We need an automatic pattern sewing unit: the operator loads a template, hits the pedal, and the machine lockstitches a programmed outline by itself. It's for bag, belt and workwear shops that sew labels and reinforcements all day. We sell about 300 a year through dealers. Their fitters install and repair it on site with the tools they own, so it has to take 134-35 needles and the usual 5 mm setting pin.

It must reach a 300 x 200 mm field, run at up to 3,000 stitches a minute and carry 3 kg of template and work. The first job is a box seam with stitches of 4 to 4.5 mm on a leather label, 48 x 34 and 1.5 thick, so also tell me how fast it really sews that. Other seams run 4 mm from buckles and edges up to 10 mm high, on any side of the needle, and we can't plan every seam around that. Templates and bobbins get changed by hand, without tools and without crawling under the table. No oil on the leather, please. People sit or stand at it, so the table has to go anywhere from 780 to 900 mm high; that happens once a shift at most.

A station gets 1.35 m square of floor, and the whole thing should stay under 250 kg. There's single-phase 230 V, with 450 W on average, and air at 6 bar. One stop button has to cut every drive and vent the air. Dealers want to sell it at around €19,000, which leaves us roughly €8,000 for parts and assembly. Tell me where you spent it and where you didn't.

The designer's answer:

**What 3,000 stitches ask of the feed**

The needle strokes 40 mm. It is clear of a 1.5 mm label for about 204° of each turn, which is 11.3 ms at 3,000 a minute. The work can only move in that time. A 0.7 mm stitch then needs 4 × 0.0007 / 0.0113² = 22 m/s². A 4.5 mm stitch needs about the same at 1,150 a minute. So the moving mass decides how fast a label is really sewn.

**Move the template, not the head**

A travelling head would keep the table clear, but its iron arm, hook and motor weigh tens of kilograms. At 50 kg, 22 m/s² takes 1,100 N. The template with its beam and carriage is about 11 kg including the 3 kg payload (estimate), and takes 240 N. The head therefore stands still.

The feed hangs from two ground steel plates on ledges of the arm, so needle and rails share one casting. Two size 15 rails, 390 mm apart, carry the Y beam. A wide miniature rail on the beam carries the X carriage.

**Both feed motors stay on the plates**

An X motor on the beam would be simpler, but its 2.35 kg would raise the Y mass by a fifth. Instead it turns a ball spline whose nut travels with the beam and drives the X belt. Only two hoses and thin signal cables have to move.

Both axes use 4.5 N m steppers with a 2:1 belt stage.
- **Y:** 20-tooth pulleys of 15.9 mm radius give 4.5 × 2 / 0.0159 = 566 N holding force against 240 N. The rest is for the rotor, friction and the loss of torque with speed.
- **X:** a 28-tooth pulley gives 404 N against about 130 N for 6 kg.

Servos would add margin and position feedback. The cost aim rules them out here; the money goes into the sewing and foot-turning servos.

**A foot that turns its back on the buckle**

A small sole needs a shank beside it, and a fixed shank hits a buckle in some seam directions. A round foot as wide as its 22 mm collar would reach 11 mm from the needle, where only 4 are free. So the foot turns about the needle. Its 5 mm square sole reaches 3.5 mm at the corners, and the collar stays 12 mm above the sole.

A 0.19 N m servo turns it through mitre gears and a 34:26 spur pair. The long teeth still overlap by 5.5 mm with the foot down on the bare plate.

An eccentric of 6 mm throw moves the end of a 56 mm lever by 12 mm. The presser bar sits 14 mm from the other end, so the foot hops 12 × 14 / 56 = 3 mm. The lever only lifts; a spring sets the foot down with about 45 N. The lift stepper gives 1.2 / 0.009 = 133 N at its rack. The rack carries three quarters of the presser load, 59 N with the foot raised and still.

**Needle, thread and hook**

A 750 W servo drives the 15 mm arm shaft directly. Needle bar and cross head, about 0.1 kg, see 2,690 m/s² at the bottom of the stroke, so 270 N. That acts 12.2 mm out on the 8 mm crank pin: 270 × 12.2 / 50 = 66 MPa. The pin is hardened bearing steel, because needle bearings run on it.

The thread comes down inside the hollow needle bar, where the turning foot cannot wind it up.

A hook on a level axis would put the bobbin under the table. This one stands upright, driven 1:1 by toothed belt and then 2:1 by bevel gears. The cover swings aside, the latch is set upright, and a spring lifts the bobbin about 9 mm.

**Holding the label**

Friction alone would have to hold 3 kg × 22 m/s² = 66 N. Two 8 mm pins on air cylinders go through feet and jaws instead, so position does not depend on grip. When the rams rise 20 mm, the template slides out forward. A magnetic lid presses 3 mm of the label's rim all round.

**Processes for 300 a year**

- **Bed and arm:** sand-cast grey iron, for stiffness and damping. A die of this size would not pay at 300. The shape has 1.5° draft, arm side walls of 8 to 10 mm and 3 to 5 mm of stock on machined faces.
- **Hoods:** vacuum-formed 3 mm ABS with 3° of lean. Only four smaller cases are injection moulded.
- **Sheet brackets, plates and guards:** laser-cut, and bent where needed. The eye shield is routed from 3 mm polycarbonate and bent hot.
- **Round shafts:** ground bar with milled flats or keyseats.
- **Links:** phosphor bronze, running directly on steel except at the crank pin, which has needle bearings. The take-up lever is 7075 aluminium to keep it light.
- **Bought:** motors, drives, hook, rails, spline, belts, bearings, cylinders and lifting spindles, so dealers can get replacements.

**Raising the table by hand**

Motorised columns are comfortable, but the height changes once a shift at most. Two telescopic columns hold 3 mm lead spindles, joined by one hexagon shaft and turned by a crank stowed under the table. The 120 mm asked for take 40 turns.

**Cables, air and oil**

The control box hangs under the table. Motor cables rise through a notch in the table's rear edge. An energy chain takes the clamp's two hoses and its switch cable. The stop button is to drop the contactor and a dump valve.

Wicks feed the linkage and the hook, and another draws spent oil off the closed head floor. The pan below falls 0.5° towards a bottle.

**Building and servicing it**

The stand and table come first. The hook drive is built into the bed, then the arm goes on. The hook belt enters through the arm's open rear bore before the motor flange closes it. A 5 mm pin through the arm locks the crank in its groove at the loop stroke while the hook is set. Plates, beam, carriage, hoods and wiring follow.

Arm, bed and both drive plates are reamed together for their dowels. That saves tight machining, but a dealer cannot swap one of them alone.

**Verdict on each target**

The foot that parts all round the needle call for is not yet in the model that follows, and holds up its release.

- **Field 300 x 200:** missed once tolerances count: at its edges the feed just touches the end buffers, which must move outward.
- **3,000 stitches a minute:** by calculation the feed allows it up to 0.7 mm; whether the foot follows is open, as told below. Missed on the label: about 1,150 at 4.5 mm. Both to be tested. 3,000 there would take 141 m/s², over six times the feed force: is 1,150 enough for you?
- **3 kg payload:** included in the feed forces; to be tested.
- **4 mm from parts 10 mm high:** met, with 3.5 and 12 mm, when the program turns the shank away. Missed where parts all round the needle leave no free side for it. There the shank must give way to a slotted tube round the needle, under 8 mm across, with which the foot need no longer turn; whether thread and needle holder clear it has to be worked out and tested.
- **Table height:** met, 760 to 910 mm. Seated knees have 413 − 105 = 308 mm before the oil pan; whether that is enough has to be tried.
- **Floor:** met with the drawer shut, 1,200 x 1,203 mm over the main switch's knob; about 1,261 wide with the crank pulled out and its grip folded, 600 + 650 + 85 = 1,335 with the grip swung out. Met with the drawer open too, 1,345 deep: a pin in its guide stops its raised rear rim after 170 mm, where 200 would make it 1,375.
- **Mass:** 225 kg estimated; to be weighed.
- **230 V and 6 bar:** not shown; the drives' peak current and the clamps' least pressure have to be worked out.
- **450 W average:** to be tested. Sewing at 2 N m and 3,000 rpm alone takes 630 W, so it relies on loading pauses. They must fill 1 − 450 / 630 = 29% of the time, and more once the other drives are added up, which is due before release.
- **Stop button:** not shown. Contactor and dump valve are in the model, their circuit is not; it must be drawn up and tested.
- **Needle system and setting pin:** met, with a 2.05 mm seat for the 2 mm shank, and a 5 mm groove behind a 5.1 mm hole.
- **Repair on site:** missed for arm, bed and drive plates until a jig lets each be reamed alone; the rest is to be tried with dealers' tools.
- **Changes by hand:** met for the template, as the rams' 20 mm lift clears their 9.5 mm pins. To be tested for the bobbin: it needs no tools, and the 9 mm lift from 2 mm below its case's rim leaves 9 − 2 = 7 mm to grip, open at the front and both sides once the cover is aside. The hand goes in under the eye shield, about 70 mm above the plate.
- **Clean leather:** to be tested.
- **€8,000:** not costed; parts and assembly must be priced before release. Feed steppers, the hand crank, formed hoods and sand castings serve it.

Weak spots still open:
- The feed has no encoders, so lost steps show only at the next homing. Until then the needle can strike the label's steel frame and break, so the finger guard carries a clear eye shield. It stops pieces that fly toward the operator steeper than about 40°; a seated eye over the table's edge, 413 mm away and some 400 up (estimate), looks down at 44°. Flatter ones pass below it, as a lower shield would meet the opened lid. The feed needs encoders that stop the needle, or the shield a flap that yields to the lid.
- The presser group, about 0.3 kg, needs 0.3 × 148 = 44 N to follow the hop at full speed, and the spring gives 45 to 50. That is too close on an estimate: weigh the group, then lighten it or stiffen the spring.
- The lift motor holds full current while sewing and will run warm. How warm must be worked out, and the current cut to suit.
- The lid's magnets hold less on thicker work. Their pull there needs a sum, and the lid a catch if it falls short.
- Large sheet parts need their edges brushed by hand before coating.

design.py (build123d, millimetres) builds the pieces and their assembly, and ends with product, the parts list, where each made piece names the folder of its shop programs. Part 1 of 7:

FILE: design.py
"""Automatic pattern sewing unit: a lockstitch head with a turning foot over a 300 x 200 feed, on a lifting stand."""

import functools
import math

from build123d import *


# Sizes run from the datum, the needle hole in the table top: x to the right, y to the rear, z up.
WORK_HEIGHT, WORK_LOW, WORK_HIGH = 850, 760, 910
FLOOR = -WORK_HEIGHT
RUN, TIGHT, SNUG, SLIP, FLOAT = 0.04, 0.03, 0.02, 0.02, 0.1  # running play, press, light press, slip fit on ground bar, end play
LEAD, MOUTH, BACKLASH = 0.4, 0.5, 0.1  # lead-in chamfers of shafts and of bores; play of hobbed teeth
DRAFT, STOCK = 1.5, 4  # of the castings

# Table and stand
TABLE_HALF, TABLE_Y, TABLE_T, TABLE_R = 600, (-413, 787), 40, 30
NOTCH_HALF, NOTCH_Y = 130, 600
COLUMN_X, COLUMN_Y = 368, 362
OUTER_TUBE, OUTER_TOP = (60, 100, 4.5), -285
INNER_TUBE, INNER_LENGTH = (50, 90, 4), 520
RAIL_TUBE, RAIL_Y = (60, 40, 4), (-333, 700)
CROSS_TUBE, CROSS_Y = (40, 40, 3), (-313, 570)
FRAME_Z = -TABLE_T - RAIL_TUBE[1]
SKID_TUBE, SKID_Y, LEVELLER_H = (60, 50, 4), (-320, 760), 40
SKID_TOP = FLOOR + LEVELLER_H + SKID_TUBE[1]
LEVELLER_Y = (SKID_Y[0] + 40, SKID_Y[1] - 40)
CROSSBEAM_Y, CROSSBEAM_Z, CROSSBEAM_T = (325, 375), (-740, -522), 4
CRANK_Z, CRANK_X, CRANK_HEX, SPINDLE_LEAD = FRAME_Z - 20, 555, 12, 3
HEX_X, HEX_SOCKET, COLLAR = (-392, 548), 18, (25, 14, 12)
CRANK_SOCKET, CRANK_PLAY, CRANK_PULL, CRANK_STOP_X = 145, 0.2, 95, 518  # pulled out to its stop, the grip clears the table by 39
DRAWER_AT, DRAWER_PULL, LAMP_BOX, MAIN_SWITCH_AT = (-497, -385, -TABLE_T), 170, (-402, -317, -390, -342, -109), (490, -392, -94)
PAN_HALF, PAN_Y, PAN_Z, PAN_RIM, PAN_T = 140, (-105, 490), -212, 14, 2
PAN_CORNER, PAN_FALL, DRAIN_NUT = 2 * PAN_T + 1, 0.5, 10  # its floor falls toward the drain
PAN_HANGER_Y, HANGER_HOLE, DRAIN_Y, LAMP_CABLE_Z = (170, COLUMN_Y), 18, -20, -93
TRAY_Y, TRAY_Z, TRAY_T = (-95, 480), (-122, -41), 1.5
LATCH_X, LATCH_Y, LATCH_Z, LATCH_TIP, LATCH_T, TONGUE_T = (160, 196), 60, -230, (228, -256), 6, 4
PEDAL_AT = (120, -330, FLOOR)

# Control box
BOX_X, BOX_Y, BOX_Z, BOX_T = (236, 333), (117, 500), (-425, -125), 2
SINK_BASE, SINK_FIN, SINK_PITCH, SINK_FINS = 9, 9, 20, 19
BOX_POSTS = [(y, z) for y in (BOX_Y[0] + 20, BOX_Y[1] - 13) for z in (BOX_Z[0] + 11, BOX_Z[1] - 11)]
BOARD, BOARD_HOLES, BOARD_AT, BOARD_LIFT = (140, 100, 1.6), (130, 90), (220, -362), 10
PLUGS = {  # on the board: a keyed socket for each cable
    "supply": (-54, 43), "stop": (-63, 6), "panel": (-63, -9), "gateway": (-63, -26),
    **{name: (19 * k - 30, 43) for k, name in enumerate(("sewing drive", "turn drive", "lift drive", "y drive", "x drive"))},
    **{name: (63, 13 * k - 24) for k, name in enumerate(("shaft sensor", "lift sensor", "y sensor", "x sensor", "monitor"))},
    **{name: (51, 15 * k - 20) for k, name in enumerate(("clamp switch", "cover switch", "pedal", "button"))},
    **{name: (13 * k - 42, -43) for k, name in enumerate(("dump valve", "contactor", "valves", "thread clamp", "trimmer", "winder", "tension 1", "tension 2"))}}
ENTRIES, ENTRY_D, ENTRY_R = [(286, -170 - 70 * k) for k in range(4)], 40, 12
GLANDS, GLAND_HOLE, LID_STUD = [(300, -200), (300, -240)], 16.2, (270, -412)
MODULES = {  # length, width, depth; y and z on the wall
    "Motor supply": (215, 50, 72, 345, -170), "Mains filter": (60, 45, 50, 180, -170), "Sewing drive": (160, 55, 72, 375, -230),
    "Logic supply": (120, 40, 72, 208, -225), "Turn drive": (88, 30, 72, 259, -280), "Contactor": (45, 45, 72, 168, -280)}
STEPPER_DRIVE, STEPPER_DRIVE_AT = (118, 34, 72), [(395, -285), (395, -330), (395, -375)]
VALVE_BLOCK, VALVE_AT, DUMP_VALVE, DUMP_AT, REGULATOR_AT = (110, 60, 38), (120, -640), (36, 32, 44), (170, -570), (270, -610)
EAR, LUG = 6, 1.2  # a module's screws stand this far beyond its case; thickness of an earth lug

# Bed and sewing surface
BED_HALF, BED_Y, BED_T = 150, (-125, 505), 12
SKIRT_HALF, SKIRT_Y, SKIRT_Z, BED_WALL = 135, (-85, 470), -60, 10
BED_BAYS, PAD_Z = [(-75, 120), (130, 300), (310, 460)], -24
HOOK_WELL, BELT_WELL = (-36, 54, -60, 24), (-32, 32, 414, 446)
PLATE_T, PLATE_HALF, PLATE_Y, SEAM_Y = 2.5, 155, (-150, 332), -14
NEEDLE_PLATE, NEEDLE_HOLE, BOBBIN_WAY, NOSE_ANGLE = (-50, 66, SEAM_Y, 30), 2.2, 34, 125
COVER_PIVOT, COVER_SWING, SWING_PAD_Z = (106, -48), 55, -16
SWING_END_Z, SWING_PORTS, PORT_DEPTH = SWING_PAD_Z - 38, (-6, 6), 5  # two M5 ports under the swing drive
THROTTLE_ELBOW = (20, 7)  # its reach, and its height over the port
COVER_Z, GLIDE_TAPE, GLIDE_Y = (0.4, 2.4), (200, 20, 0.3), (-75, -135)  # it hangs clear of the bed, and rides on its tapes if it is pressed

# Arm
ARM_MID, ARM_HALF, ARM_WALL = -6, 52, 8
ARM_LEFT, ARM_RIGHT = ARM_MID - ARM_HALF, ARM_MID + ARM_HALF
ARM_Y, ARM_TOP, CHIN_Z, CHIN_HALF, CHEEK_Z = (-15, 470), 255, 87, 39, 160
THROAT_Y, THROAT_Z, PILLAR_Y = (54, 85), 121, 343
HEAD_FLOOR, HEAD_ROOF, BULKHEAD_Y, REAR_WALL_Y = 99, 243, (68, 82), 452
LEDGE, LEDGE_Y, LEDGE_Z, ARM_FOOT = 24, (175, 460), (145, 165), 26
ARM_WINDOWS, HEAD_WINDOW = [(-34, 26, 105, 230), (-34, 26, 300, 445)], (-34, 36, 9, 60)
TAKE_UP_SLOT, SLOT_CENTRE, SLOT_D = (14.5, 22.5), (61.5, 212), 63  # too narrow for a finger
FACE_Y, FACE_WALL, FACE_SCREWS_AT = -35, 3.5, [(31, 231), (-37, 116)]
LID_Y, LID_T, LID_HALF, OIL_CAP_Y = (90, 452), 8, 49, 268
TAIL_Y, TAIL_Z, TAIL_T = 665, 50, 4
DOWEL_D, DOWEL_LENGTH = 8, 20  # two in the bed, and two in each drive plate

# Needle, take-up and hop
SHAFT_D, SHAFT_Z, SHAFT_Y, FLAT = 15, 195, (25, 484), 1
CRANK_R, CRANK_ANGLE, CRANK_RIM, CRANK_Y, CONROD = 20, 45, 29, (25, 49), 55
LOOP_ANGLE, SETTING_Y = 202, 33  # the beak meets the needle this far after top dead centre; a 5 mm pin locks the crank there
SETTING_GROOVES = [(5, 90 - LOOP_ANGLE), (3, 90)]  # width and angle: loop stroke, top dead centre
ROD_Y, LEVER_Y, LINK_T, ROCKER_T = 8.8, 16.9, 8, 5
ROCKER_PIVOT, ROCKER, COUPLER, EYE = (-28, SHAFT_Z + 30), 36, 32, (57, -39)
STUD_SHANK = (8.025, 13)  # of the rocker's stud: ground, for a press fit that the cast iron bears
HOP_THROW, HOP_ROD, HOP_LEVER, ECCENTRIC_D = 6, 53, 56, 32
HOP_LAG = 35  # the foot is lowest as the hook takes the loop; the work may hold it above the lever, against its spring
BAR_D, BUSH_D, PRESSER_X, RACK_X, RACK_STUD_Z, RACK_TRAVEL = 8, 12, -23, -37, 158.5, 27
SEWING_DROP = 25.7  # of the rack, at which the foot dwells on a label while the needle rises out of it
NEEDLE_TIP, NEEDLE_LENGTH, NEEDLE_SHANK = 21, 42, 2  # system 134-35
NEEDLE_BAR_Z, PRESSER_BAR_Z, RACK_BAR_Z = (65, 293), (50, 278), (58, 323)  # at the bottom of its stroke the needle bar still fills its upper bush; lifted, the presser bar hops clear of the pinion
BAR_BORE, THREAD_EXIT_Z, HOLDER_Z, HOLDER_SPIGOT, HOLDER_EYE = 4, 78, 53, (4.5, 8), (2.9, 0)
LIFT_PINION, LIFT_Z, LIFT_MOUNT_Y = 18, 290, (14, 24)
LIFT_X = RACK_X + BAR_D / 2 - 1 + LIFT_PINION / 2
CAP_X, CAP_Y, CAP_Z, CAP_R, CAP_WALL = (-57, 17), -28, (277, 338), 45, 2
HAND_Y, HAND_PUSH, HAND_TEETH, FACE_GEAR_TEETH, FACE_GEAR_D, FACE_GEAR_DEPTH = 345, 7, 17, 40, (37, 46), 2.4
REAR_BEARING_Y, FLANGE_SPIGOT, COUPLING, COUPLING_SCREW = ARM_Y[1] - 3, (50, 17), (30, 35), 7

# Turning foot
SOLE_Z, SOLE, CARRIER_Z, CARRIER_R, FOOT_ANGLE, BAR_GUIDE_Z = 26, 5, (45.5, 52), 19, 45, (130, 140)
SLEEVE_TEETH, SLEEVE_GEAR_Z, TURN_TEETH, TURN_GEAR_Z = 26, (68, 85), 34, (56, 75)
BAR_FLATS, SLEEVE_SLOT = 6, (5, 58, 64.5)  # of the presser bar in the carrier; width and ends of the window for threading
TURN_AT, TURN_Z, TURN_PAD_X, MITRE_TEETH, MITRE_BACK = (-18, 24), 115, -60, 16, 15

# Hook and trimmer
HOOK_Y, HOOK_D, HOOK_TOP, LOWER_Z, LOWER_Y = -24, 46.6, -5, -70, (-14, 435)
BOBBIN_Z, BOBBIN_LIFT, EJECTOR_SEAT, FLAP = PAD_Z + 7 + RUN, 9, (8.4, 3), 1.6
BOBBIN_BORE, BOBBIN_LEAD = 6, (1.2, 15)  # length and angle of the lead-in for the winder's O-ring (ISO 3601-2)
FLAP_Z = BOBBIN_Z + 11 + FLOAT + FLAP / 2
BEVEL_TEETH, BEVEL_BACK, BELT_Y = (40, 20), (28, 31), 427
HOOK_BELT, HOOK_ROLLER, TENSION_ARM, TENSION_PLAY = 675, (27, -33), (14, 8), 8
KNIFE_AT, KNIFE_T, KNIFE_SWING, KNIFE_GAP, SHIM = (42, -6), 2, 25, 0.02, 0.5
COUNTER_KNIFE, COUNTER_T, KNIFE_BEVEL = (-28, 8, 5, 17), 1.5, 30
KNIFE_Z = -COUNTER_T - KNIFE_GAP - KNIFE_T

# Feed
X_FIELD, Y_FIELD, X_POSE, Y_POSE = 300, 200, 5, 8
X_RANGE, Y_RANGE = (-X_FIELD / 2 - X_POSE, X_FIELD / 2 - X_POSE), (-Y_POSE, Y_FIELD - Y_POSE)
DECK_Z, DECK_T, DECK_EDGE, DECK_STEP, DECK_REAR = LEDGE_Z[1], 9, 218, 147, 630  # ground on both sides
Y_RAIL_X, Y_RAIL_MID, Y_RAIL, Y_RAIL_PITCH, Y_BLOCKS, Y_BLOCK_H, Y_BLOCK_L = 195, 362, 380, 60, (212, 322), 28, 61.4
SADDLE_T, SADDLE_HALF, SADDLE_Y = 8, 88, sum(Y_BLOCKS) / 2
SADDLE_Z = DECK_Z - Y_BLOCK_H - SADDLE_T
LATTICE_T, LATTICE_Z = 12, 74
BELT_PITCH, BELT_W, BELT_T, BELT_CORD = 5, 9, 1.8, 0.57  # HTD 5M
SMALL, MIDDLE, LARGE = 20, 28, 40  # teeth of the pulleys
Y_BELT_X, Y_IDLER_Y, CROSS_SHAFT_Y, JOURNAL = 160, 200, 600, 12
Y_MOUNT_X, Y_MOTOR_Z, Y_MOTOR_BELT, X_MOUNT_Y, X_MOTOR_Z, X_MOTOR_BELT, MOUNT_T = 110, 110, 300, 497, 99, 340, 10
MOTOR_PLAY, IDLER_PLAY, NUT_TRACK = 4, 6, (14, 8.1, 5)  # for tensioning the belts
BELT_CLAMP, X_BELT_CLAMP, TOOTH_GAP, GRIPPED_TEETH = (32, 25), (62, 25), (3.2, 12, 2.1), 6  # the X belt's two ends meet in its clamp
SPLINE_AT, SPLINE_Y = (-114, 138), (92, 505)
BEAM_HALF, BEAM_Y, BEAM_Z = 343, (117, 127), (40, 110)
X_RAIL, X_RAIL_Z, X_RAIL_PITCH, X_BLOCKS, X_BLOCK_H = 660, 66, 40, 110, 14
X_BELT_Y, X_IDLER, ROLLER_D = 134.5, (200, 49), 40  # a belt that bends backward round a roller has high-flex cords
CARRIAGE_X, CARRIAGE_T, CARRIAGE_TOP = (-240, 270), 6, 108
X_BLOCK_SUNK = 1  # the blocks' screws lie this far under the carriage's face
CARRIAGE_Y = BEAM_Y[0] - X_BLOCK_H - CARRIAGE_T
CLAMP_X, CLAMP_STROKE, CYLINDER, CYLINDER_Z, CLAMP_FOOT_Z = 152, 20, 30, (40, 88), 14
CLAMP_SPARE, CLAMP_FOOT, JAW, JAW_Z, LOCATING_PIN = 5, (16, -36), (26, -16, 23), (3.5, 43), (8, 9.5)  # the ram presses the foot on to the jaw with stroke to spare
LINK_PITCH, LINK_H, LINK_W, CHAIN_END, CHAIN_Z, ANCHOR_T = 28, 18, 28, (-255, 80), 47, 4
CHAIN_TURNS = [0] * 4 + [10] + [20] * 8 + [10] + [0] * 3

# Template, from the middle of its window
WINDOW_Y, WINDOW, WINDOW_BEVEL, LABEL, LABEL_RIM, SEAM = -111, (64, 48), 2, (48, 34), 3, (32, 18)  # the label's rim lies under the frame
TEMPLATE, TEMPLATE_LID, TEMPLATE_T, TEMPLATE_LID_T, NEST_T = (172, -61, 204), (132, -47, 146), 5, 3, 0.5
TEMPLATE_Z, LABEL_T, LID_GAP, CODE_TONGUE, CODE_WINDOW = PLATE_T + NEST_T, 1.5, 0.5, (55, 96), (26, 20, 120)
KNOBS, KNOB_D, MAGNETS, MAGNET = [(-120, -37), (120, -37)], 20, [(-60, -4), (60, -4), (0, 42)], (12, 3)
HINGE_X, HINGE, KNUCKLE, LID_OPENS, HEEL_W = 92, (56, 30, 1.5), 5, 30, 10  # its heels stop the lid short of the head

# Hoods and thread path
HOOD_HALF, HOOD_FRONT, HOOD_SKIRT, HOOD_STEP, HOOD_T, HOOD_R, HOOD_DRAFT = 233, {-1: 52, 1: 150}, (128, 86), 350, 3, 12, 3
HOOD_CROWN, HOOD_BROW = [(20, 247), (150, 231), (240, 194)], [(52, 194), (200, 246)]
HOOD_INNER = {-1: -ARM_LEFT + 1, 1: ARM_RIGHT + 1}
HOOD_PROPS, PROP_H = [(s * 77, y) for s in (-1, 1) for y in (230, 400, 570)], 60
STOP_AT, GLASS_AT, BUTTON_AT, HOOD_SCREW_AT, LIFT_CABLE_Y = (-162, 155), (141, 178), (191, 174), [(-131, 150), (98, 177)], 120
SPACER, TENSION_T, GUARD_T = 14, 2, 3
EYE_SHIELD, SHIELD_RISE = (-45, 75, 72, 88, 80), 10  # left, right, low, bend and reach; it rises forward, clear of the opened lid
TENSION_X = ARM_RIGHT + SPACER
TENSIONERS, CHECK_AT, THREAD_GUIDE_AT = [(112, 300), (112, 272)], (48, 212), (116, 228)
TENSION_MAGNET, TENSION_RELEASE = (25, 15), 1.9
# The needle thread runs by guide rod, monitor, both tensioners, guide and check spring to the regulator's eye, up to the take-up and down to the plate's eyes;
# then behind the plate up to the thread clamp, the bracket and the cap's eyelet, down inside the needle bar, and by the holder's eye to the needle.
# Both eyes beside the take-up lie at the foot of its stroke, so that it gives 140 mm; the loop round the bobbin case takes 123.
REGULATOR_EYE, PLATE_EYES, BRACKET_EYES = (-26, -57), [(25, 178), (25, 160)], [(40, 326), (58, 314)]
BOW_X, BOW_Y, BOW_Z, BOW_T = 66, (8, 19.5, 26), (213, 284, 313), 2  # the take-up's guard
CHECK_WIRE, CHECK_R, CHECK_BEND, CHECK_TANG, CHECK_BARREL = 0.6, 11.6, 1, 3.5, 30
CHECK_GROOVE = 19  # leaves the spring's turn room to close as the thread draws its eye
OIL_INLET, OIL_TO_HEAD, OIL_TO_HOOK = (215, 182), (24, 218), (-20, 372)  # holes for the wicks' tubes
OIL_FROM_HEAD, OIL_TO_PAN = (-10, 136), (-32, 372)  # holes for the return wick
WICK_D, OIL_HOLE, HOOK_OIL_Z = 3, 1.5, PAD_Z - 7.5
WIPER, WIPER_ANGLE, WRIST_FELT, BRUSH = (8, 32), 108, (-8, 8, -7, 17, 8), 0.5  # felts, and how deep a rod dips into one

# Boom, winder and panel
POST_AT, POST, BOOM_Z, BOOM_ANGLE, BOOM_X, BOOM_TUBE = (98, 257), 28, 295, -30, (-30, 305), (30, 30, 2)
WINDER_AT, WINDER_X, WINDER_Z, WINDER_DEEP, WINDER_T, STRAP_X = (211, 88), (160, 305), (25, 120), 95, 2, (95, 150)
PANEL, PANEL_Y, PANEL_HANG, PANEL_ANGLE, DISPLAY, SCREEN = (190, 126), (-16, 18), (283, 0, -80), 13, (176, 88), (112, 80)
STIRRUP_T, STRAP_T, STRAP_PAD, PAD_SQUEEZED = 5, 1.5, (50, 12, 2), 1.6
PANEL_CHEEK, PANEL_CABLE = 94.9, (-50, 20)  # from the middle of the case to its stirrup and its grommet
CASE_WALL, CASE_DRAFT, BOSS_DRAFT, SHUT_OFF = 3, 1, 0.6, 3  # of the mouldings

# Standard parts
PITCH = {3: 0.5, 4: 0.7, 5: 0.8, 6: 1, 8: 1.25, 10: 1.5, 12: 1.75}
CLEARANCE = {2.9: 3.4, 3: 3.4, 4: 4.5, 5: 5.5, 6: 6.6, 8: 9}
CAP_HEAD, KEY = {3: 5.5, 4: 7, 5: 8.5, 6: 10, 8: 13}, {3: 2.5, 4: 3, 5: 4, 6: 5, 8: 6}
NUTS = {3: (5.5, 2.4, 4), 4: (7, 3.2, 5), 5: (8, 4.7, 6.2), 6: (10, 5.2, 8)}  # across flats, height, height with a nylon insert
CLINCH = {3: (4.2, 6.3, 1.5), 4: (5.4, 7.9, 2)}  # shank, body, height
BEARINGS = {6202: (15, 35, 11), 6002: (15, 32, 9), 6001: (12, 28, 8), 6802: (15, 24, 5), 6805: (25, 37, 7), 688: (8, 16, 5)}
KEYS, KEY_LENGTH = {12: (4, 2.5, 0.2), 14: (5, 3, 0.3), 25: (4, 2.5, 0.2)}, 16  # DIN 6885 by shaft, or as the spline nut has it: side, depth of the seat, chamfer
MOTORS = {  # flange, length, hole pitch, screw, flange thickness, pilot, shaft, shaft length
    "Sewing": (80, 130, 63.6, 5, 8, 70, 14, 21), "Feed": (86, 80, 69.6, 5, 10, 73, 14, 32),  # 80 servo flange; NEMA 34
    "Lift": (56, 56, 47.14, 4, 5, 38.1, 8, 28), "Turn": (50, 76, 40, 4, 5, 30, 6, 35)}  # NEMA 23; 50 servo flange
ROTOR = 0.55  # of a motor's flange
PILOT_SLOT = (MOTORS["Feed"][5] + FLOAT + MOTOR_PLAY, MOTORS["Feed"][5] + FLOAT)

RIGHT, LEFT, REAR, FRONT, UP, DOWN = (1, 0, 0), (-1, 0, 0), (0, 1, 0), (0, -1, 0), (0, 0, 1), (0, 0, -1)
SIDES = (-1, 1)


# ---------------------------------------------------------------- sketches and features

def toward(way, at=(0, 0, 0), x=None):
    """The place at a point whose z axis points the given way."""
    return Location(Plane(origin=at, x_dir=x or (UP if Vector(way).Z == 0 else RIGHT), z_dir=way))


def polar(r, angle, about=(0, 0)):
    return about[0] + r * math.cos(math.radians(angle)), about[1] + r * math.sin(math.radians(angle))


def heading(a, b):
    return math.degrees(math.atan2(b[1] - a[1], b[0] - a[0]))


def knee(a, first, b, second, side):
    """Where a link from a and a link from b meet."""
    span = math.dist(a, b)
    return polar(first, heading(a, b) + side * math.degrees(math.acos((first ** 2 + span ** 2 - second ** 2) / (2 * first * span))), a)


def corners(w, h, about=(0, 0)):
    return [(about[0] + u * w / 2, about[1] + v * h / 2) for u in SIDES for v in SIDES]


def row(count, pitch, middle=0):
    return [middle + (k - (count - 1) / 2) * pitch for k in range(count)]


def outline(*points):
    """A polygon; a third number rounds that corner."""
    with BuildSketch() as sketch:
        Polygon(*[p[:2] for p in points], align=None)
        for p in points:
            if len(p) == 3 and p[2]:
                fillet(sketch.vertices().sort_by_distance((p[0], p[1], 0))[0], p[2])
    return sketch.sketch


def rect(u0, u1, v0, v1, r=0):
    return outline((u0, v0, r), (u1, v0, r), (u1, v1, r), (u0, v1, r))


def oblong(w, h, r=0, at=(0, 0)):
    return rect(at[0] - w / 2, at[0] + w / 2, at[1] - h / 2, at[1] + h / 2, r)


def disc(d, *centres):
    with BuildSketch() as sketch:
        with Locations(*(centres or [(0, 0)])):
            Circle(d / 2)
    return sketch.sketch


def hexagon(flats):
    return outline(*[polar(flats / math.sqrt(3), 60 * k) for k in range(6)])


def slot(a, b, width):
    with BuildSketch() as sketch:
        with Locations(((a[0] + b[0]) / 2, (a[1] + b[1]) / 2)):
            SlotCenterToCenter(math.dist(a, b), width, rotation=heading(a, b))
    return sketch.sketch


def blend(r, *sketches):
    """Round-ended shapes joined, with a radius in every corner between them."""
    with BuildSketch() as sketch:
        for one in sketches:
            add(one)
        edges = sketch.faces()[0].outer_wire().order_edges()
        kinks = [a @ 1 for a, b in zip(edges, edges[1:] + edges[:1]) if (a % 1).get_angle(b % 0) > 3]
        fillet([sketch.vertices().sort_by_distance(p)[0] for p in kinks], r)
    return sketch.sketch


def folded(t, r, *points):
    """The section of a bent sheet. One face follows the points, the metal lies to their left, r is the inside radius."""
    ways = [heading(a, b) for a, b in zip(points, points[1:])]
    near, far = [], []
    for p, before, after in zip(points, ways[:1] + ways, ways + ways[-1:]):
        turn = (after - before + 180) % 360 - 180
        radii = (0, 0) if turn == 0 else (r + t, r) if turn > 0 else (r, r + t)
        near.append((*p, radii[0]))
        far.append((*polar(t / math.cos(math.radians(turn / 2)), before + turn / 2 + 90, p), radii[1]))
    return outline(*near, *far[::-1])


def spur(teeth):
    """Involute teeth of module 1 and 20 degrees; one points along x."""
    pitch, base = teeth / 2, teeth / 2 * math.cos(math.radians(20))
    root, tip = pitch - 1.25, pitch + 1
    involute = lambda r: math.tan(a := math.acos(min(base / r, 1))) - a
    half = lambda r: math.degrees((math.pi / 2 - BACKLASH) / teeth + involute(pitch) - involute(r))
    with BuildSketch() as sketch:
        with BuildLine():
            for k in range(teeth):
                at, after = 360 * k / teeth, 360 * (k + 1) / teeth
                for side in SIDES:
                    ThreePointArc(*[polar(r, at + side * half(r)) for r in (root, pitch, tip)])
                Line(polar(tip, at - half(tip)), polar(tip, at + half(tip)))
                Line(polar(root, at + half(root)), polar(root, after - half(root)))
        make_face()
    return sketch.sketch


def laid(sketch, axis, at):
    """A sketch across X (as y, z), Y (as x, z) or Z (as x, y)."""
    plane, way = {"X": (Plane.YZ, RIGHT), "Y": (Plane.XZ, REAR), "Z": (Plane.XY, UP)}[axis]
    return Pos(Vector(way) * at) * (plane * sketch)


def pad(sketch, axis, start, end, mode=Mode.ADD, taper=0):
    way = Vector({"X": RIGHT, "Y": REAR, "Z": UP}[axis]) * math.copysign(1, end - start)
    faces = [f if f.normal_at().dot(way) > 0 else -f for f in laid(sketch, axis, start).faces()]
    extrude(faces, amount=abs(end - start), dir=way, taper=taper, mode=mode)


def cut(sketch, axis, start, end, taper=0):
    pad(sketch, axis, start, end, Mode.SUBTRACT, taper)


def turned(*points, mode=Mode.ADD):
    """Revolves (diameter, z) points about Z; a third number chamfers that corner."""
    flat, profile = [(p[0] / 2, p[1]) for p in points], []
    for k, p in enumerate(flat):
        beside = (flat[k - 1], flat[(k + 1) % len(flat)])
        profile += [polar(points[k][2], heading(p, q), p) for q in beside] if len(points[k]) == 3 else [p]
    revolve(Plane.XZ * outline(*profile), Axis.Z, mode=mode)


def peg(d, at, way, length, mode=Mode.ADD):
    extrude(toward(way, at) * disc(d), amount=length, mode=mode)


def drill(d, at, way, depth):
    peg(d, at, way, depth, Mode.SUBTRACT)


def box_tube(size, axis, start, end):
    w, h, wall = size
    pad(oblong(w, h, 2 * wall), axis, start, end)
    cut(oblong(w - 2 * wall, h - 2 * wall, wall), axis, start, end)


def bore(d, at, way, depth):
    """A hole with a lead-in."""
    with BuildPart(mode=Mode.PRIVATE) as hole:
        turned((0, 0), (d + 2 * MOUTH, 0), (d, MOUTH), (d, depth), (0, depth))
    add(toward(way, at) * hole.part, mode=Mode.SUBTRACT)


def seat(number, at, way, through):
    """A bearing's seat, with a shoulder for its outer ring; a thin ring sits less tight."""
    inside, outside, width = BEARINGS[number]
    bore(outside - (SNUG if outside - inside > 12 else SNUG / 2), at, way, width)
    drill(outside - (3 if outside > 20 else 2), at, way, through)


def keyseat(shaft, z):
    """The seat of a parallel key on the +x side of a shaft along z."""
    side, sunk, _ = KEYS[shaft]
    cut(slot(*[(0, z + s * (KEY_LENGTH - side) / 2) for s in SIDES], side), "X", shaft / 2 - sunk, shaft / 2 + 1)


def keyed(shaft, *hubs):
    """The places of the keys under these hubs."""
    return [hub * toward(RIGHT, (shaft / 2 - KEYS[shaft][1], 0, HUB_KEY)) for hub in hubs]


def pulley_r(teeth):
    return teeth * BELT_PITCH / (2 * math.pi) - BELT_CORD


def belt_reach(length, drop):
    """How far to the side of a large pulley this belt puts a small one that lies lower by drop."""
    free = length - (SMALL + LARGE) * BELT_PITCH / 2
    centres = (free + math.sqrt(free ** 2 - 8 * (pulley_r(LARGE) - pulley_r(SMALL)) ** 2)) / 4
    return round(math.sqrt(centres ** 2 - drop ** 2), 1)


# ---------------------------------------------------------------- places that follow from the sizes

DATUM = Pos(0, 0, WORK_HEIGHT)
SHAFT = (0, SHAFT_Z)
CRANK_PIN = polar(CRANK_R, 90 - CRANK_ANGLE, SHAFT)
WRIST = (0, CRANK_PIN[1] - math.sqrt(CONROD ** 2 - CRANK_PIN[0] ** 2))
ROCKER_END = knee(CRANK_PIN, COUPLER, ROCKER_PIVOT, ROCKER, -1)
HOP_CENTRE, RACK_STUD = polar(HOP_THROW, 90 - CRANK_ANGLE + HOP_LAG, SHAFT), (RACK_X, RACK_STUD_Z)
HOP_END = knee(RACK_STUD, HOP_LEVER, HOP_CENTRE, HOP_ROD, -1)
PRESSER_STUD = (PRESSER_X, RACK_STUD_Z + (PRESSER_X - RACK_X) * math.tan(math.radians(heading(RACK_STUD, HOP_END))))
HOP_Y = CRANK_Y[1] + FLOAT
WIPER_AT = polar(HOP_THROW + ECCENTRIC_D / 2 + 4 + WIPER[0] / 2 - BRUSH, WIPER_ANGLE, SHAFT)
SPRING_SEAT = PRESSER_STUD[1] + 6.5
SPRINGS = {  # outside, wire, fitted length, free length, active coils
    "presser": (11.5, 1.5, HEAD_ROOF - SPRING_SEAT, 130, 33), "hand": (11.5, 0.8, 25, 36, 8), "tension": (7.8, 0.9, 9, 11, 5), "ejector": (7.6, 0.4, EJECTOR_SEAT[1], 12, 2.5)}
Y_BELT_Z = SADDLE_Z + pulley_r(SMALL)
X_MOTOR_AT = (SPLINE_AT[0] + belt_reach(X_MOTOR_BELT, SPLINE_AT[1] - X_MOTOR_Z), X_MOTOR_Z)
Y_MOTOR_AT = (CROSS_SHAFT_Y - belt_reach(Y_MOTOR_BELT, Y_BELT_Z - Y_MOTOR_Z), Y_MOTOR_Z)
X_RUN_Z = X_IDLER[1] - pulley_r(SMALL) - BELT_T  # the back of the X belt's lower run
ROLLERS = [(SPLINE_AT[0] + s * (pulley_r(MIDDLE) + BELT_T + ROLLER_D / 2 - 2), X_IDLER[1] + pulley_r(SMALL) + BELT_T + ROLLER_D / 2 + 2) for s in SIDES]
BOX_WALL = BOX_X[0] + BOX_T
GUARD_X = TENSION_X + TENSION_T + SPACER
WINDER_Y = BOOM_TUBE[0] / 2
CHAIN_PINS, CHAIN_WAYS = [(CHAIN_END[0], CHAIN_END[1] + LINK_PITCH / math.sin(math.radians(10)))], []
for bend in CHAIN_TURNS:
    CHAIN_WAYS.append((CHAIN_WAYS[-1] if CHAIN_WAYS else 180) + bend)
    CHAIN_PINS.append(polar(LINK_PITCH, CHAIN_WAYS[-1], CHAIN_PINS[-1]))
ANCHOR_Y = CHAIN_PINS[0][1] + LINK_H / 2


def in_head(point, y, aim=None):
    """A place on an axis along y; its x axis points up, or at the point aim."""
    way = polar(1, heading(point, aim)) if aim else (0, 1)
    return toward(REAR, (point[0], y, point[1]), (way[0], 0, way[1]))


def hood_lean(z):
    return (z - HOOD_SKIRT[1]) * math.tan(math.radians(HOOD_DRAFT))


def on_hood(x, z):
    """A place on a hood's front wall."""
    return toward((0, *polar(1, 180 - HOOD_DRAFT)), (x, HOOD_FRONT[math.copysign(1, x)] + hood_lean(z), z))


def on_wall(y, z, lift=0):
    """A place on the control box's cooled wall."""
    return toward(RIGHT, (BOX_WALL + lift, y, z), REAR)


def on_crossbeam(x, z):
    return toward(FRONT, (x, CROSSBEAM_Y[1] - CROSSBEAM_T, z), RIGHT)


def on_tension_plate(y, z):
    return toward(RIGHT, (TENSION_X + TENSION_T, y, z), REAR)


CARRIAGE_AT = Pos(X_POSE, 0, 0)
TEMPLATE_AT = Pos(X_POSE, WINDOW_Y, TEMPLATE_Z)
BOOM_AT = Pos(*POST_AT, BOOM_Z) * Rot(0, 0, BOOM_ANGLE)
PANEL_AT = BOOM_AT * Pos(PANEL_HANG) * Rot(0, 0, PANEL_ANGLE)
SPOOL_AT = BOOM_AT * toward(FRONT, (WINDER_AT[0], WINDER_Y, WINDER_AT[1]), RIGHT)
TRIP_AT = BOOM_AT * toward(FRONT, (WINDER_AT[0] + 6, WINDER_Y, WINDER_AT[1] - 42), RIGHT)
TENSIONER_AT = [*[on_tension_plate(*p) for p in TENSIONERS], BOOM_AT * toward(FRONT, (26, WINDER_Y, 102))]
MOTOR_AT = {"Sewing": toward(FRONT, (0, ARM_Y[1] + 36, SHAFT_Z)), "Lift": toward(FRONT, (LIFT_X, LIFT_MOUNT_Y[1], LIFT_Z)),
            "Turn": toward(RIGHT, (TURN_PAD_X, TURN_AT[1], TURN_Z)), "X": toward(FRONT, (X_MOTOR_AT[0], X_MOUNT_Y + MOUNT_T, X_MOTOR_AT[1]), DOWN),
            "Y": toward(RIGHT, (Y_MOUNT_X, *Y_MOTOR_AT), DOWN)}
BOSS, HUB, HUB_SCREW, HUB_KEY, HUB_WALL = 7.5, 15, 10, 5, 7  # from a pulley's middle to its boss, its hub's end, its set screw and its key
X_STAGE_Y, Y_STAGE_X = X_MOUNT_Y - BOSS, Y_MOUNT_X + MOUNT_T + BOSS
MOTOR_PULLEY_AT = [toward(FRONT, (X_MOTOR_AT[0], X_STAGE_Y, X_MOTOR_AT[1]), DOWN), toward(RIGHT, (Y_STAGE_X, *Y_MOTOR_AT), DOWN)]
LARGE_PULLEY_AT = [toward(FRONT, (SPLINE_AT[0], X_STAGE_Y, SPLINE_AT[1]), DOWN), toward(RIGHT, (Y_STAGE_X, CROSS_SHAFT_Y, Y_BELT_Z), DOWN)]
Y_PULLEY_AT = [toward((s, 0, 0), (s * Y_BELT_X, CROSS_SHAFT_Y, Y_BELT_Z), DOWN) for s in SIDES]
NUT_PULLEY_AT = toward(REAR, (SPLINE_AT[0], X_BELT_Y, SPLINE_AT[1]))
HANGER_T = 12
HANGER_X = Y_BELT_X - BOSS - HANGER_T / 2
IDLER_HANGER_AT = [Pos(s * HANGER_X, Y_IDLER_Y, DECK_Z) * Rot(0, 0, 90 - 90 * s) for s in SIDES]
SHAFT_HANGER_AT = Pos(-HANGER_X, CROSS_SHAFT_Y, DECK_Z) * Rot(0, 0, 180)
SPLINE_HANGER_AT = Pos(SPLINE_AT[0], SPLINE_Y[0] + BEARINGS[6001][2] - HANGER_T / 2, DECK_Z) * Rot(0, 0, 90)
SADDLE_AT = [Pos(s * Y_RAIL_X, SADDLE_Y, SADDLE_Z) * Rot(0, 0, 90 + 90 * s) for s in SIDES]
LATTICE_AT = [Pos(s * Y_RAIL_X, 0, 0) for s in SIDES]
BELT_CLAMP_AT = [*[toward(DOWN, (s * Y_BELT_X, SADDLE_Y, SADDLE_Z), REAR) for s in SIDES], Pos(X_POSE, X_BELT_Y, X_RUN_Z)]
CYLINDER_AT = [Pos(X_POSE + s * CLAMP_X, CARRIAGE_Y - CYLINDER / 2, 0) for s in SIDES]
HINGE_AT = [TEMPLATE_AT * Pos(s * HINGE_X, TEMPLATE_LID[2], TEMPLATE_T) for s in SIDES]
LID_Z = (TEMPLATE_T - TEMPLATE_LID_T, TEMPLATE_T)
HEEL = (KNUCKLE / 2 + TEMPLATE_T - (KNUCKLE / 2 + TEMPLATE_LID_T) * math.cos(math.radians(LID_OPENS))) / math.sin(math.radians(LID_OPENS))
FORK_SEAT = 6  # from a fork's middle to the floor of each port
FORK_AT = [CARRIAGE_AT * toward(FRONT, (x, CARRIAGE_Y, z), (-x, 0, 0)) for x, z in ((-232, 68), (-232, 93), (240, 68), (251, 93))]
COLUMN_AT = [Pos(s * COLUMN_X, COLUMN_Y, FRAME_Z) for s in SIDES]
SKID_AT = [Pos(s * COLUMN_X, 0, SKID_TOP - SKID_TUBE[1] / 2) for s in SIDES]
RAIL_AT = [Pos(s * COLUMN_X, 0, FRAME_Z + RAIL_TUBE[1] / 2) for s in SIDES]
CROSS_AT = [Pos(0, y, FRAME_Z + RAIL_TUBE[1] / 2) for y in CROSS_Y]
PAN_HANGER_AT = [Pos(s * PAN_HALF, y, -TABLE_T) * Rot(0, 0, 90 - 90 * s) for s in SIDES for y in PAN_HANGER_Y]
PAN_AT = Pos(0, sum(PAN_HANGER_Y) / 2, PAN_Z) * Rot(PAN_FALL, 0, 0) * Pos(0, -sum(PAN_HANGER_Y) / 2, -PAN_Z)
BOX_HANGER_AT = [Pos(sum(BOX_X) / 2, y, -TABLE_T) * Rot(0, 0, 90 * s) for s, y in zip(SIDES, BOX_Y)]
SOCKETS_AT = toward(FRONT, (BOX_X[0] + 24, BOX_Y[0], BOX_Z[0] + 68), RIGHT)
SENSOR_AT = [toward(RIGHT, (CRANK_RIM + 1, CRANK_Y[1] - 5, SHAFT_Z)), toward(LEFT, (RACK_X - 7.5, 0, CHEEK_Z + 1)),
             Pos(-Y_RAIL_X - 14, Y_BLOCKS[0] - 22, DECK_Z - 3), toward(REAR, (-228, CARRIAGE_Y + CARRIAGE_T + 1, 93))]
SENSOR_NUTS = (16, 13.5, 3 + DECK_T, 9)  # from each sensor's face to its lock nut
STOP_D, STOP_BORE, X_STOP = 14, 6.4, 15
Y_BUFFER, STOP_SPACER = (26, 10), (20, 27)  # across and long; the spacer brings the buffer down to the saddle
Y_STOP = Y_BUFFER[1] + STOP_SPACER[1]
GLAND_AT = [*[(toward(FRONT, (x, BOX_Y[0], z), RIGHT), BOX_T) for x, z in GLANDS], (toward(REAR, (sum(LAMP_BOX[:2]) / 2, LAMP_BOX[3], LAMP_CABLE_Z), RIGHT), CASE_WALL)]
SWITCH_GLAND_AT = [Pos(MAIN_SWITCH_AT) * toward(REAR, (s * 14, 59, -32), RIGHT) for s in SIDES]
CORD_X, CORD_Z, COIL_Y = 425, -TABLE_T - 5.2, (45, 90)  # of the mains cords
CORD_CLAMP_AT = [Pos(x, y, -TABLE_T) for x, y in ((CORD_X, 400), (CORD_X, 190), (CORD_X, -20), (CORD_X + 60, -150), (CORD_X - 15, -110))]
COIL_SADDLE_AT = Pos(COLUMN_X, 0, FRAME_Z)
LID_STUD_AT = toward(LEFT, (BOX_X[1] + BOX_T, *LID_STUD))
COLLAR_AT = [toward((-s, 0, 0), (s * (COLUMN_X - INNER_TUBE[0] / 2 - FLOAT), COLUMN_Y, CRANK_Z), DOWN) for s in SIDES]
DOWELS = [(ARM_MID + s * (ARM_HALF + 14), 402) for s in SIDES]
THROTTLE_AT = [toward(DOWN, (COVER_PIVOT[0] + x, COVER_PIVOT[1], SWING_END_Z), REAR) for x in SWING_PORTS]
NOZZLE_AT, NOZZLE_SEAT, NOZZLE_Z = (-52, 12), 90, 62


# ---------------------------------------------------------------- screws

class Screws:
    """A pattern of like screws or nuts. Their heads bear at the points and look along out; grip is the thickness that they clamp."""
    KINDS = {"cap": ("Cap screw", "ISO4762 M"), "button": ("Button screw", "ISO7380 M"), "flush": ("Countersunk screw", "ISO10642 M"),
             "pan": ("Pan screw", "ISO7045 M"), "set": ("Set screw", "ISO4026 M"), "wood": ("Wood screw", "WOOD "), "tapping": ("Tapping screw", "TAPPING "),
             "nut": ("Nut", "ISO4032 M"), "thin": ("Thin nut", "ISO4035 M"), "nylon": ("Nylon-insert nut", "ISO10511 M"), "clinch": ("Clinch nut", "CLINCH M")}
    patterns = []

    def __init__(self, kind, d, length, grip, out, points, frames=(Pos(),), body="table"):
        self.kind, self.d, self.length, self.grip, self.body = kind, d, length, grip, body
        self.places = [frame * toward(out, p) for frame in frames for p in points]
        self.piece, self.standard = (f"{word}{d}" + f"x{length}" * bool(length) for word in (self.KINDS[kind][0] + " ", self.KINDS[kind][1]))
        before = sum(len(other.places) for other in Screws.patterns if other.piece == self.piece)
        self.names = [f"{self.piece}-{before + k + 1}" for k in range(len(self.places))]
        Screws.patterns.append(self)


def set_screws(d, length, out, tips, frames=(Pos(),), body="table"):
    """Set screws, given by the points on which their tips bear. They, and all screws on what moves, go in with medium thread locker."""
    return Screws("set", d, length, -12, out, [Vector(p) + Vector(out) * length for p in tips], frames, body)


def nuts(kind, screws, sheet, turn=0):
    """A nut on each screw, behind a sheet of this thickness."""
    return Screws(kind, screws.d, 0, sheet, DOWN, [(0, 0, -screws.grip - sheet)], [place * Rot(0, 0, turn) for place in screws.places], screws.body)


def holes(screws, profile, at):
    with BuildPart() as hole:
        turned((0, profile[0][1]), *profile, (0, profile[-1][1]))
    return [at.inverse() * place * hole.part for place in screws.places]


def clear(screws, at=Pos(), sunk=0, cone=False):
    """Clearance holes in the piece that stands at the place at; countersunk, or counterbored by sunk; with cone, the countersink itself goes that much deeper."""
    d, hole = screws.d, CLEARANCE[screws.d]
    if screws.kind in ("flush", "wood"):
        head = d * (2.24 if screws.kind == "flush" else 2)
        rim = [(head + 2 * sunk, sunk)] if cone else [(head, sunk)] * bool(sunk) + [(head, 0)]
        mouth = [*rim, (hole, (hole - head) / 2)]
    else:
        mouth = [(2 * d + 0.5, sunk), (2 * d + 0.5, 0)] * bool(sunk) + [(hole, 0)]
    add(holes(screws, [*mouth, (hole, -screws.grip)], at), mode=Mode.SUBTRACT)


def tap(screws, at=Pos(), through=0):
    """Tapped holes, blind or through a wall of that thickness; pilot holes for screws that cut their own thread."""
    d, start = screws.d, -screws.grip
    if screws.kind in ("wood", "tapping"):
        pilot = round(d * (0.7 if screws.kind == "wood" else 0.8), 1)
        profile = [(pilot, start), (pilot, -screws.length - 1)]
    elif through or screws.kind == "set":
        profile = [(d, start), (d, start - through if through else -screws.length - 1)]
    else:
        end, core = -screws.length - 2 * PITCH[d], round(d - PITCH[d], 1)
        profile = [(d, start), (d, end), (core, end), (core, end - 2 * PITCH[d])]
    add(holes(screws, profile, at), mode=Mode.SUBTRACT)


def clinch(pattern, at=Pos()):
    """The holes for self-clinching nuts."""
    add(holes(pattern, [(CLINCH[pattern.d][0], 0), (CLINCH[pattern.d][0], -pattern.grip)], at), mode=Mode.SUBTRACT)


def motor_screws(motor, size, length, extra=0):
    _, _, pitch, d, flange, *_ = MOTORS[size]
    return Screws("cap", d, length, flange + extra, DOWN, [(*p, -flange) for p in corners(pitch, pitch)], [MOTOR_AT[motor]])


def module_screws(length, frames, screw=10, grip=2 + BOX_T, body="table"):
    return Screws("pan", 4, screw, grip, UP, [(s * (length / 2 + EAR), 0, 2) for s in SIDES], frames, body)


def hub_screw(shaft, frames, body):
    """It bears on the key, and takes up its play."""
    side, sunk, _ = KEYS[shaft]
    return set_screws(4, 5, RIGHT, [(shaft / 2 + side - sunk, 0, HUB_SCREW)], frames, body)


# Stand and what hangs under the table
RAM_SCREWS = Screws("cap", 8, 16, SKID_TUBE[2], DOWN, [(0, COLUMN_Y, SKID_TUBE[1] / 2 - SKID_TUBE[2])], SKID_AT, "base")
GEARHEAD_SCREWS = Screws("button", 5, 12, INNER_TUBE[2], LEFT, [(-INNER_TUBE[0] / 2, s * 17, -30) for s in SIDES], COLUMN_AT)
OUTER_COLUMN_AT = [Pos(s * COLUMN_X, COLUMN_Y, SKID_TOP) for s in SIDES]
GUIDE_SCREWS = set_screws(6, 10, FRONT, [(s * 13, -INNER_TUBE[1] / 2 - FLOAT, OUTER_TOP - SKID_TOP - 88) for s in SIDES], OUTER_COLUMN_AT, "base")
GUIDE_NUTS = Screws("thin", 6, 0, 0, FRONT, [(p.position.X, COLUMN_Y - OUTER_TUBE[1] / 2, p.position.Z) for p in GUIDE_SCREWS.places], body="base")
COLLAR_SCREWS = set_screws(6, 6, RIGHT, [(CRANK_HEX / 2, 0, COLLAR[2] / 2)], COLLAR_AT, "height shaft")
RAIL_SCREWS = Screws("wood", 5, 70, RAIL_TUBE[1], DOWN, [(0, y, -RAIL_TUBE[1] / 2) for y in (-250, 60, 640)], RAIL_AT)
CROSS_SCREWS = Screws("wood", 5, 70, CROSS_TUBE[1], DOWN, [(s * 200, 0, -CROSS_TUBE[1] / 2) for s in SIDES], CROSS_AT)
DRAWER_SCREWS = Screws("wood", 4, 25, 4, DOWN, [(*p, -4) for p in corners(80, 200, (0, 150))], [Pos(DRAWER_AT)])
LAMP_MID, LAMP_EAR_Y = ((LAMP_BOX[0] + LAMP_BOX[1]) / 2, (LAMP_BOX[4] - TABLE_T) / 2), LAMP_BOX[3] - 10
LAMP_BOX_SCREWS = Screws("wood", 4, 25, 4, DOWN, [(LAMP_MID[0] + s * 50, LAMP_EAR_Y, -TABLE_T - 4) for s in SIDES])
LAMP_LID_SCREWS = Screws("tapping", 2.9, 9.5, 2, FRONT, [(x, LAMP_BOX[2] - 2, z) for x, z in corners(73, 57, LAMP_MID)])
SWITCH_SCREWS = Screws("pan", 4, 8, 3, REAR, [(s * 20, 62, -10) for s in SIDES], [Pos(MAIN_SWITCH_AT)])
SWITCH_BRACKET_SCREWS = Screws("wood", 4, 25, 3, DOWN, [(s * 20, 88, -TABLE_T - MAIN_SWITCH_AT[2] - 3) for s in SIDES], [Pos(MAIN_SWITCH_AT)])
CORD_SCREWS = Screws("wood", 4, 25, 2.4, DOWN, [(11, 0, -2.4)], CORD_CLAMP_AT)
COIL_SCREWS = Screws("pan", 4, 8, 1.5, DOWN, [(0, y + s * 10, -1.5) for s, y in zip(SIDES, COIL_Y)], [COIL_SADDLE_AT])
PAN_SCREWS = Screws("pan", 4, 8, 3, RIGHT, [(3, 0, TABLE_T + PAN_Z + PAN_RIM + 6)], PAN_HANGER_AT)
TRAY_SCREWS = Screws("pan", 4, 8, 3, RIGHT, [(3, 19.5, -30)], PAN_HANGER_AT)
PAN_NUTS, TRAY_NUTS = nuts("clinch", PAN_SCREWS, PAN_T), nuts("clinch", TRAY_SCREWS, TRAY_T)
PAN_HANGER_SCREWS = Screws("wood", 4, 25, 3, DOWN, [(34, s * 11, -3) for s in SIDES], PAN_HANGER_AT)
LATCH_SCREWS = Screws("cap", 6, 10, TONGUE_T, FRONT, [(x, LATCH_Y - TONGUE_T, LATCH_Z + 11) for x in row(2, 18, sum(LATCH_X) / 2)])
LATCH_BRACKET_SCREWS = Screws("wood", 5, 35, LATCH_T, DOWN, [(x, LATCH_Y + 32, -TABLE_T - LATCH_T) for x in row(2, 18, sum(LATCH_X) / 2)])
BOX_EARTH = Screws("pan", 4, 10, BOX_T + LUG, UP, [(0, 0, LUG)], [on_wall(305, -400)])
RAIL_EARTH = Screws("pan", 4, 6, LUG, DOWN, [(0, 540, -RAIL_TUBE[1] / 2 - LUG)], RAIL_AT[1:])
LID_EARTH = Screws("nylon", 4, 0, 0, UP, [(0, 0, BOX_T + LUG)], [LID_STUD_AT])
BOX_SCREWS = Screws("pan", 4, 8, 3, UP, [(-28, s * 22, TABLE_T + BOX_Z[1] + 3) for s in SIDES], BOX_HANGER_AT)
BOX_HANGER_SCREWS = Screws("wood", 4, 25, 3, DOWN, [(28, s * 22, -3) for s in SIDES], BOX_HANGER_AT)
MODULE_SCREWS = [*[module_screws(m[0], [on_wall(*m[3:])]) for m in MODULES.values()], module_screws(STEPPER_DRIVE[0], [on_wall(*p) for p in STEPPER_DRIVE_AT])]

BOARD_SCREWS = Screws("pan", 3, 6, BOARD[2], UP, [(*p, BOARD[2]) for p in corners(*BOARD_HOLES)], [on_wall(*BOARD_AT, BOARD_LIFT)])
BOX_LID_SCREWS = Screws("flush", 3, 8, BOX_T, RIGHT, [(BOX_X[1] + BOX_T, *p) for p in BOX_POSTS])
SOCKET_SCREWS = Screws("pan", 3, 6, 1.5, UP, [(0, s * 47, 1.5) for s in SIDES], [SOCKETS_AT])
BOX_NUTS, SOCKET_NUTS = nuts("clinch", BOX_SCREWS, BOX_T), nuts("clinch", SOCKET_SCREWS, BOX_T)
VALVE_SCREWS = module_screws(VALVE_BLOCK[0], [on_crossbeam(*VALVE_AT)], 6, 2, "base")
REGULATOR_SCREWS = module_screws(42, [on_crossbeam(*REGULATOR_AT)], 6, 2, "base")
DUMP_SCREWS = module_screws(DUMP_VALVE[0], [on_crossbeam(*DUMP_AT)], 6, 2, "base")

# Bed
BED_SCREWS = Screws("wood", 5, 35, BED_T - 0.5, UP, [(s * 110, y, -0.5) for s in SIDES for y in (BED_Y[0] + 16, BED_Y[1] - 14)])
ARM_SCREWS = Screws("cap", 8, 25, BED_T - 1, DOWN, [(x, y, 1 - BED_T) for x, _ in DOWELS for y in (355, 445)])
HOOK_HOUSING_SCREWS = Screws("cap", 6, 20, 10, DOWN, [(s * 31, 30, PAD_Z - 10) for s in SIDES])
PEDESTAL_Y = (BELT_Y - 30, BELT_Y - 16)
PEDESTAL_SCREWS = Screws("cap", 6, 20, 10, DOWN, [(s * 31, sum(PEDESTAL_Y) / 2, PAD_Z - 10) for s in SIDES])
TENSION_ARM_SCREWS = Screws("button", 5, 16, TENSION_ARM[1], REAR, [(x, PEDESTAL_Y[1] + TENSION_ARM[1], HOOK_ROLLER[1]) for x in (-14, -3)])
SLIDE_PLATE_SCREWS = Screws("flush", 3, 8, PLATE_T, UP, [(s * 142, y, PLATE_T) for s in SIDES for y in (30, 310)])
NEEDLE_PLATE_SCREWS = Screws("flush", 3, 8, PLATE_T, UP, [(x, 5, PLATE_T) for x in (NEEDLE_PLATE[0] + 7, NEEDLE_PLATE[1] - 7)])
COUNTER_KNIFE_SCREWS = Screws("flush", 3, 8, PLATE_T, UP, [(x, 12, PLATE_T) for x in (-22, -12)])
COUNTER_KNIFE_NUTS = nuts("nut", COUNTER_KNIFE_SCREWS, COUNTER_T)
KNIFE_SCREWS = Screws("flush", 3, 6, KNIFE_T + SHIM, UP, [(0, s * 4.5, KNIFE_T) for s in SIDES], [Pos(*KNIFE_AT, KNIFE_Z)], "trimmer")
SOLENOID_SCREWS = Screws("cap", 4, 16, 10, UP, [(KNIFE_AT[0], KNIFE_AT[1] + s * 15, PAD_Z) for s in SIDES])
SWING_SCREWS = Screws("cap", 3, 16, -SWING_PAD_Z - 5, UP, [(COVER_PIVOT[0] + s * 11, COVER_PIVOT[1] + s * 11, -5) for s in SIDES])
HOOK_COVER_SCREWS = Screws("flush", 3, 8, COVER_Z[1] - COVER_Z[0], UP, [(COVER_PIVOT[0] + s * 5, COVER_PIVOT[1], COVER_Z[1]) for s in SIDES], body="hook cover")
BEVEL_AT = [toward(FRONT, (0, HOOK_Y, LOWER_Z), DOWN), toward(DOWN, (0, HOOK_Y, LOWER_Z), FRONT)]
BEVEL_SCREWS = [set_screws(6, 6, RIGHT, [(SHAFT_D / 2, 0, 5 - BEVEL_BACK[0])], BEVEL_AT[:1], "lower shaft"),  # on the round: it sets the hook's timing
                set_screws(4, 4, RIGHT, [(3.5, 0, 5 - BEVEL_BACK[1])], BEVEL_AT[1:], "hook")]
SHAFT_PULLEY_AT = [toward(REAR, (0, BELT_Y, SHAFT_Z)), toward(REAR, (0, BELT_Y, LOWER_Z), DOWN)]
SHAFT_PULLEY_SCREWS = [set_screws(6, 10, RIGHT, [(SHAFT_D / 2 - FLAT, 0, -10)], [at], body) for at, body in zip(SHAFT_PULLEY_AT, ("arm shaft", "lower shaft"))]

# Head
ON_FLAT = SHAFT_Z + SHAFT_D / 2 - FLAT
CRANK_AT = in_head(SHAFT, CRANK_Y[0], CRANK_PIN)
ECCENTRIC_AT = in_head(SHAFT, CRANK_Y[1], HOP_CENTRE)
FACE_GEAR_AT = in_head(SHAFT, HAND_Y + HAND_TEETH / 2 - 0.5)
COUPLING_AT = in_head(SHAFT, REAR_BEARING_Y + 1)
CRANK_SCREWS = set_screws(5, 6, UP, [(0, y, ON_FLAT) for y in row(3, 7.5, sum(CRANK_Y) / 2)], body="arm shaft")
CRANK_PIN_SCREWS = set_screws(4, 4, FRONT, [(CRANK_R, -4, z) for z in (6, 18)], [CRANK_AT], "arm shaft")
ECCENTRIC_SCREWS = set_screws(5, 6, UP, [(0, BULKHEAD_Y[0] - 5, ON_FLAT)], body="arm shaft")
FACE_GEAR_SCREWS = set_screws(5, 6, RIGHT, [(SHAFT_D / 2 - FLAT, 0, 12)], [FACE_GEAR_AT], "arm shaft")
COUPLING_SCREWS = set_screws(6, 8, RIGHT, [(SHAFT_D / 2 - FLAT, 0, COUPLING_SCREW), (MOTORS["Sewing"][6] / 2 - FLAT, 0, COUPLING[1] - COUPLING_SCREW)], [COUPLING_AT], "arm shaft")
SEWING_MOTOR_SCREWS = motor_screws("Sewing", "Sewing", 55, 36)
LIFT_MOTOR_SCREWS = motor_screws("Lift", "Lift", 12)
TURN_MOTOR_SCREWS = motor_screws("Turn", "Turn", 12)
CLAMP_AT = [in_head(p, 0) for p in (WRIST, PRESSER_STUD, RACK_STUD)]
BAR_GUIDE_SCREWS = set_screws(5, 6, FRONT, [(PRESSER_X, -BAR_D / 2, sum(BAR_GUIDE_Z) / 2)], body="presser bar")
BAR_SCREWS = [set_screws(6, 6, DOWN, [(0, 0, -BAR_D / 2)], [at], body) for at, body in zip(CLAMP_AT, ("needle bar", "presser bar", "rack bar"))]
NEEDLE_SCREWS = set_screws(3, 3, FRONT, [(0, -NEEDLE_SHANK / 2, HOLDER_Z + 5)], body="needle bar")
CARRIER_SCREWS = Screws("flush", 4, 12, PRESSER_BAR_Z[0] - CARRIER_Z[0], DOWN, [(PRESSER_X, 0, CARRIER_Z[0])], body="presser bar")
CARRIER_EARS = [polar(CARRIER_R, a) for a in (30, 245, 315)]
RING_SCREWS = Screws("cap", 3, 8, 2, UP, [(*p, CARRIER_Z[1] + 2) for p in CARRIER_EARS], body="presser bar")
FOOT_AT = Rot(0, 0, FOOT_ANGLE)
FOOT_SCREWS = set_screws(3, 4, FRONT, [(0, -7, 41.5)], [FOOT_AT], "foot")
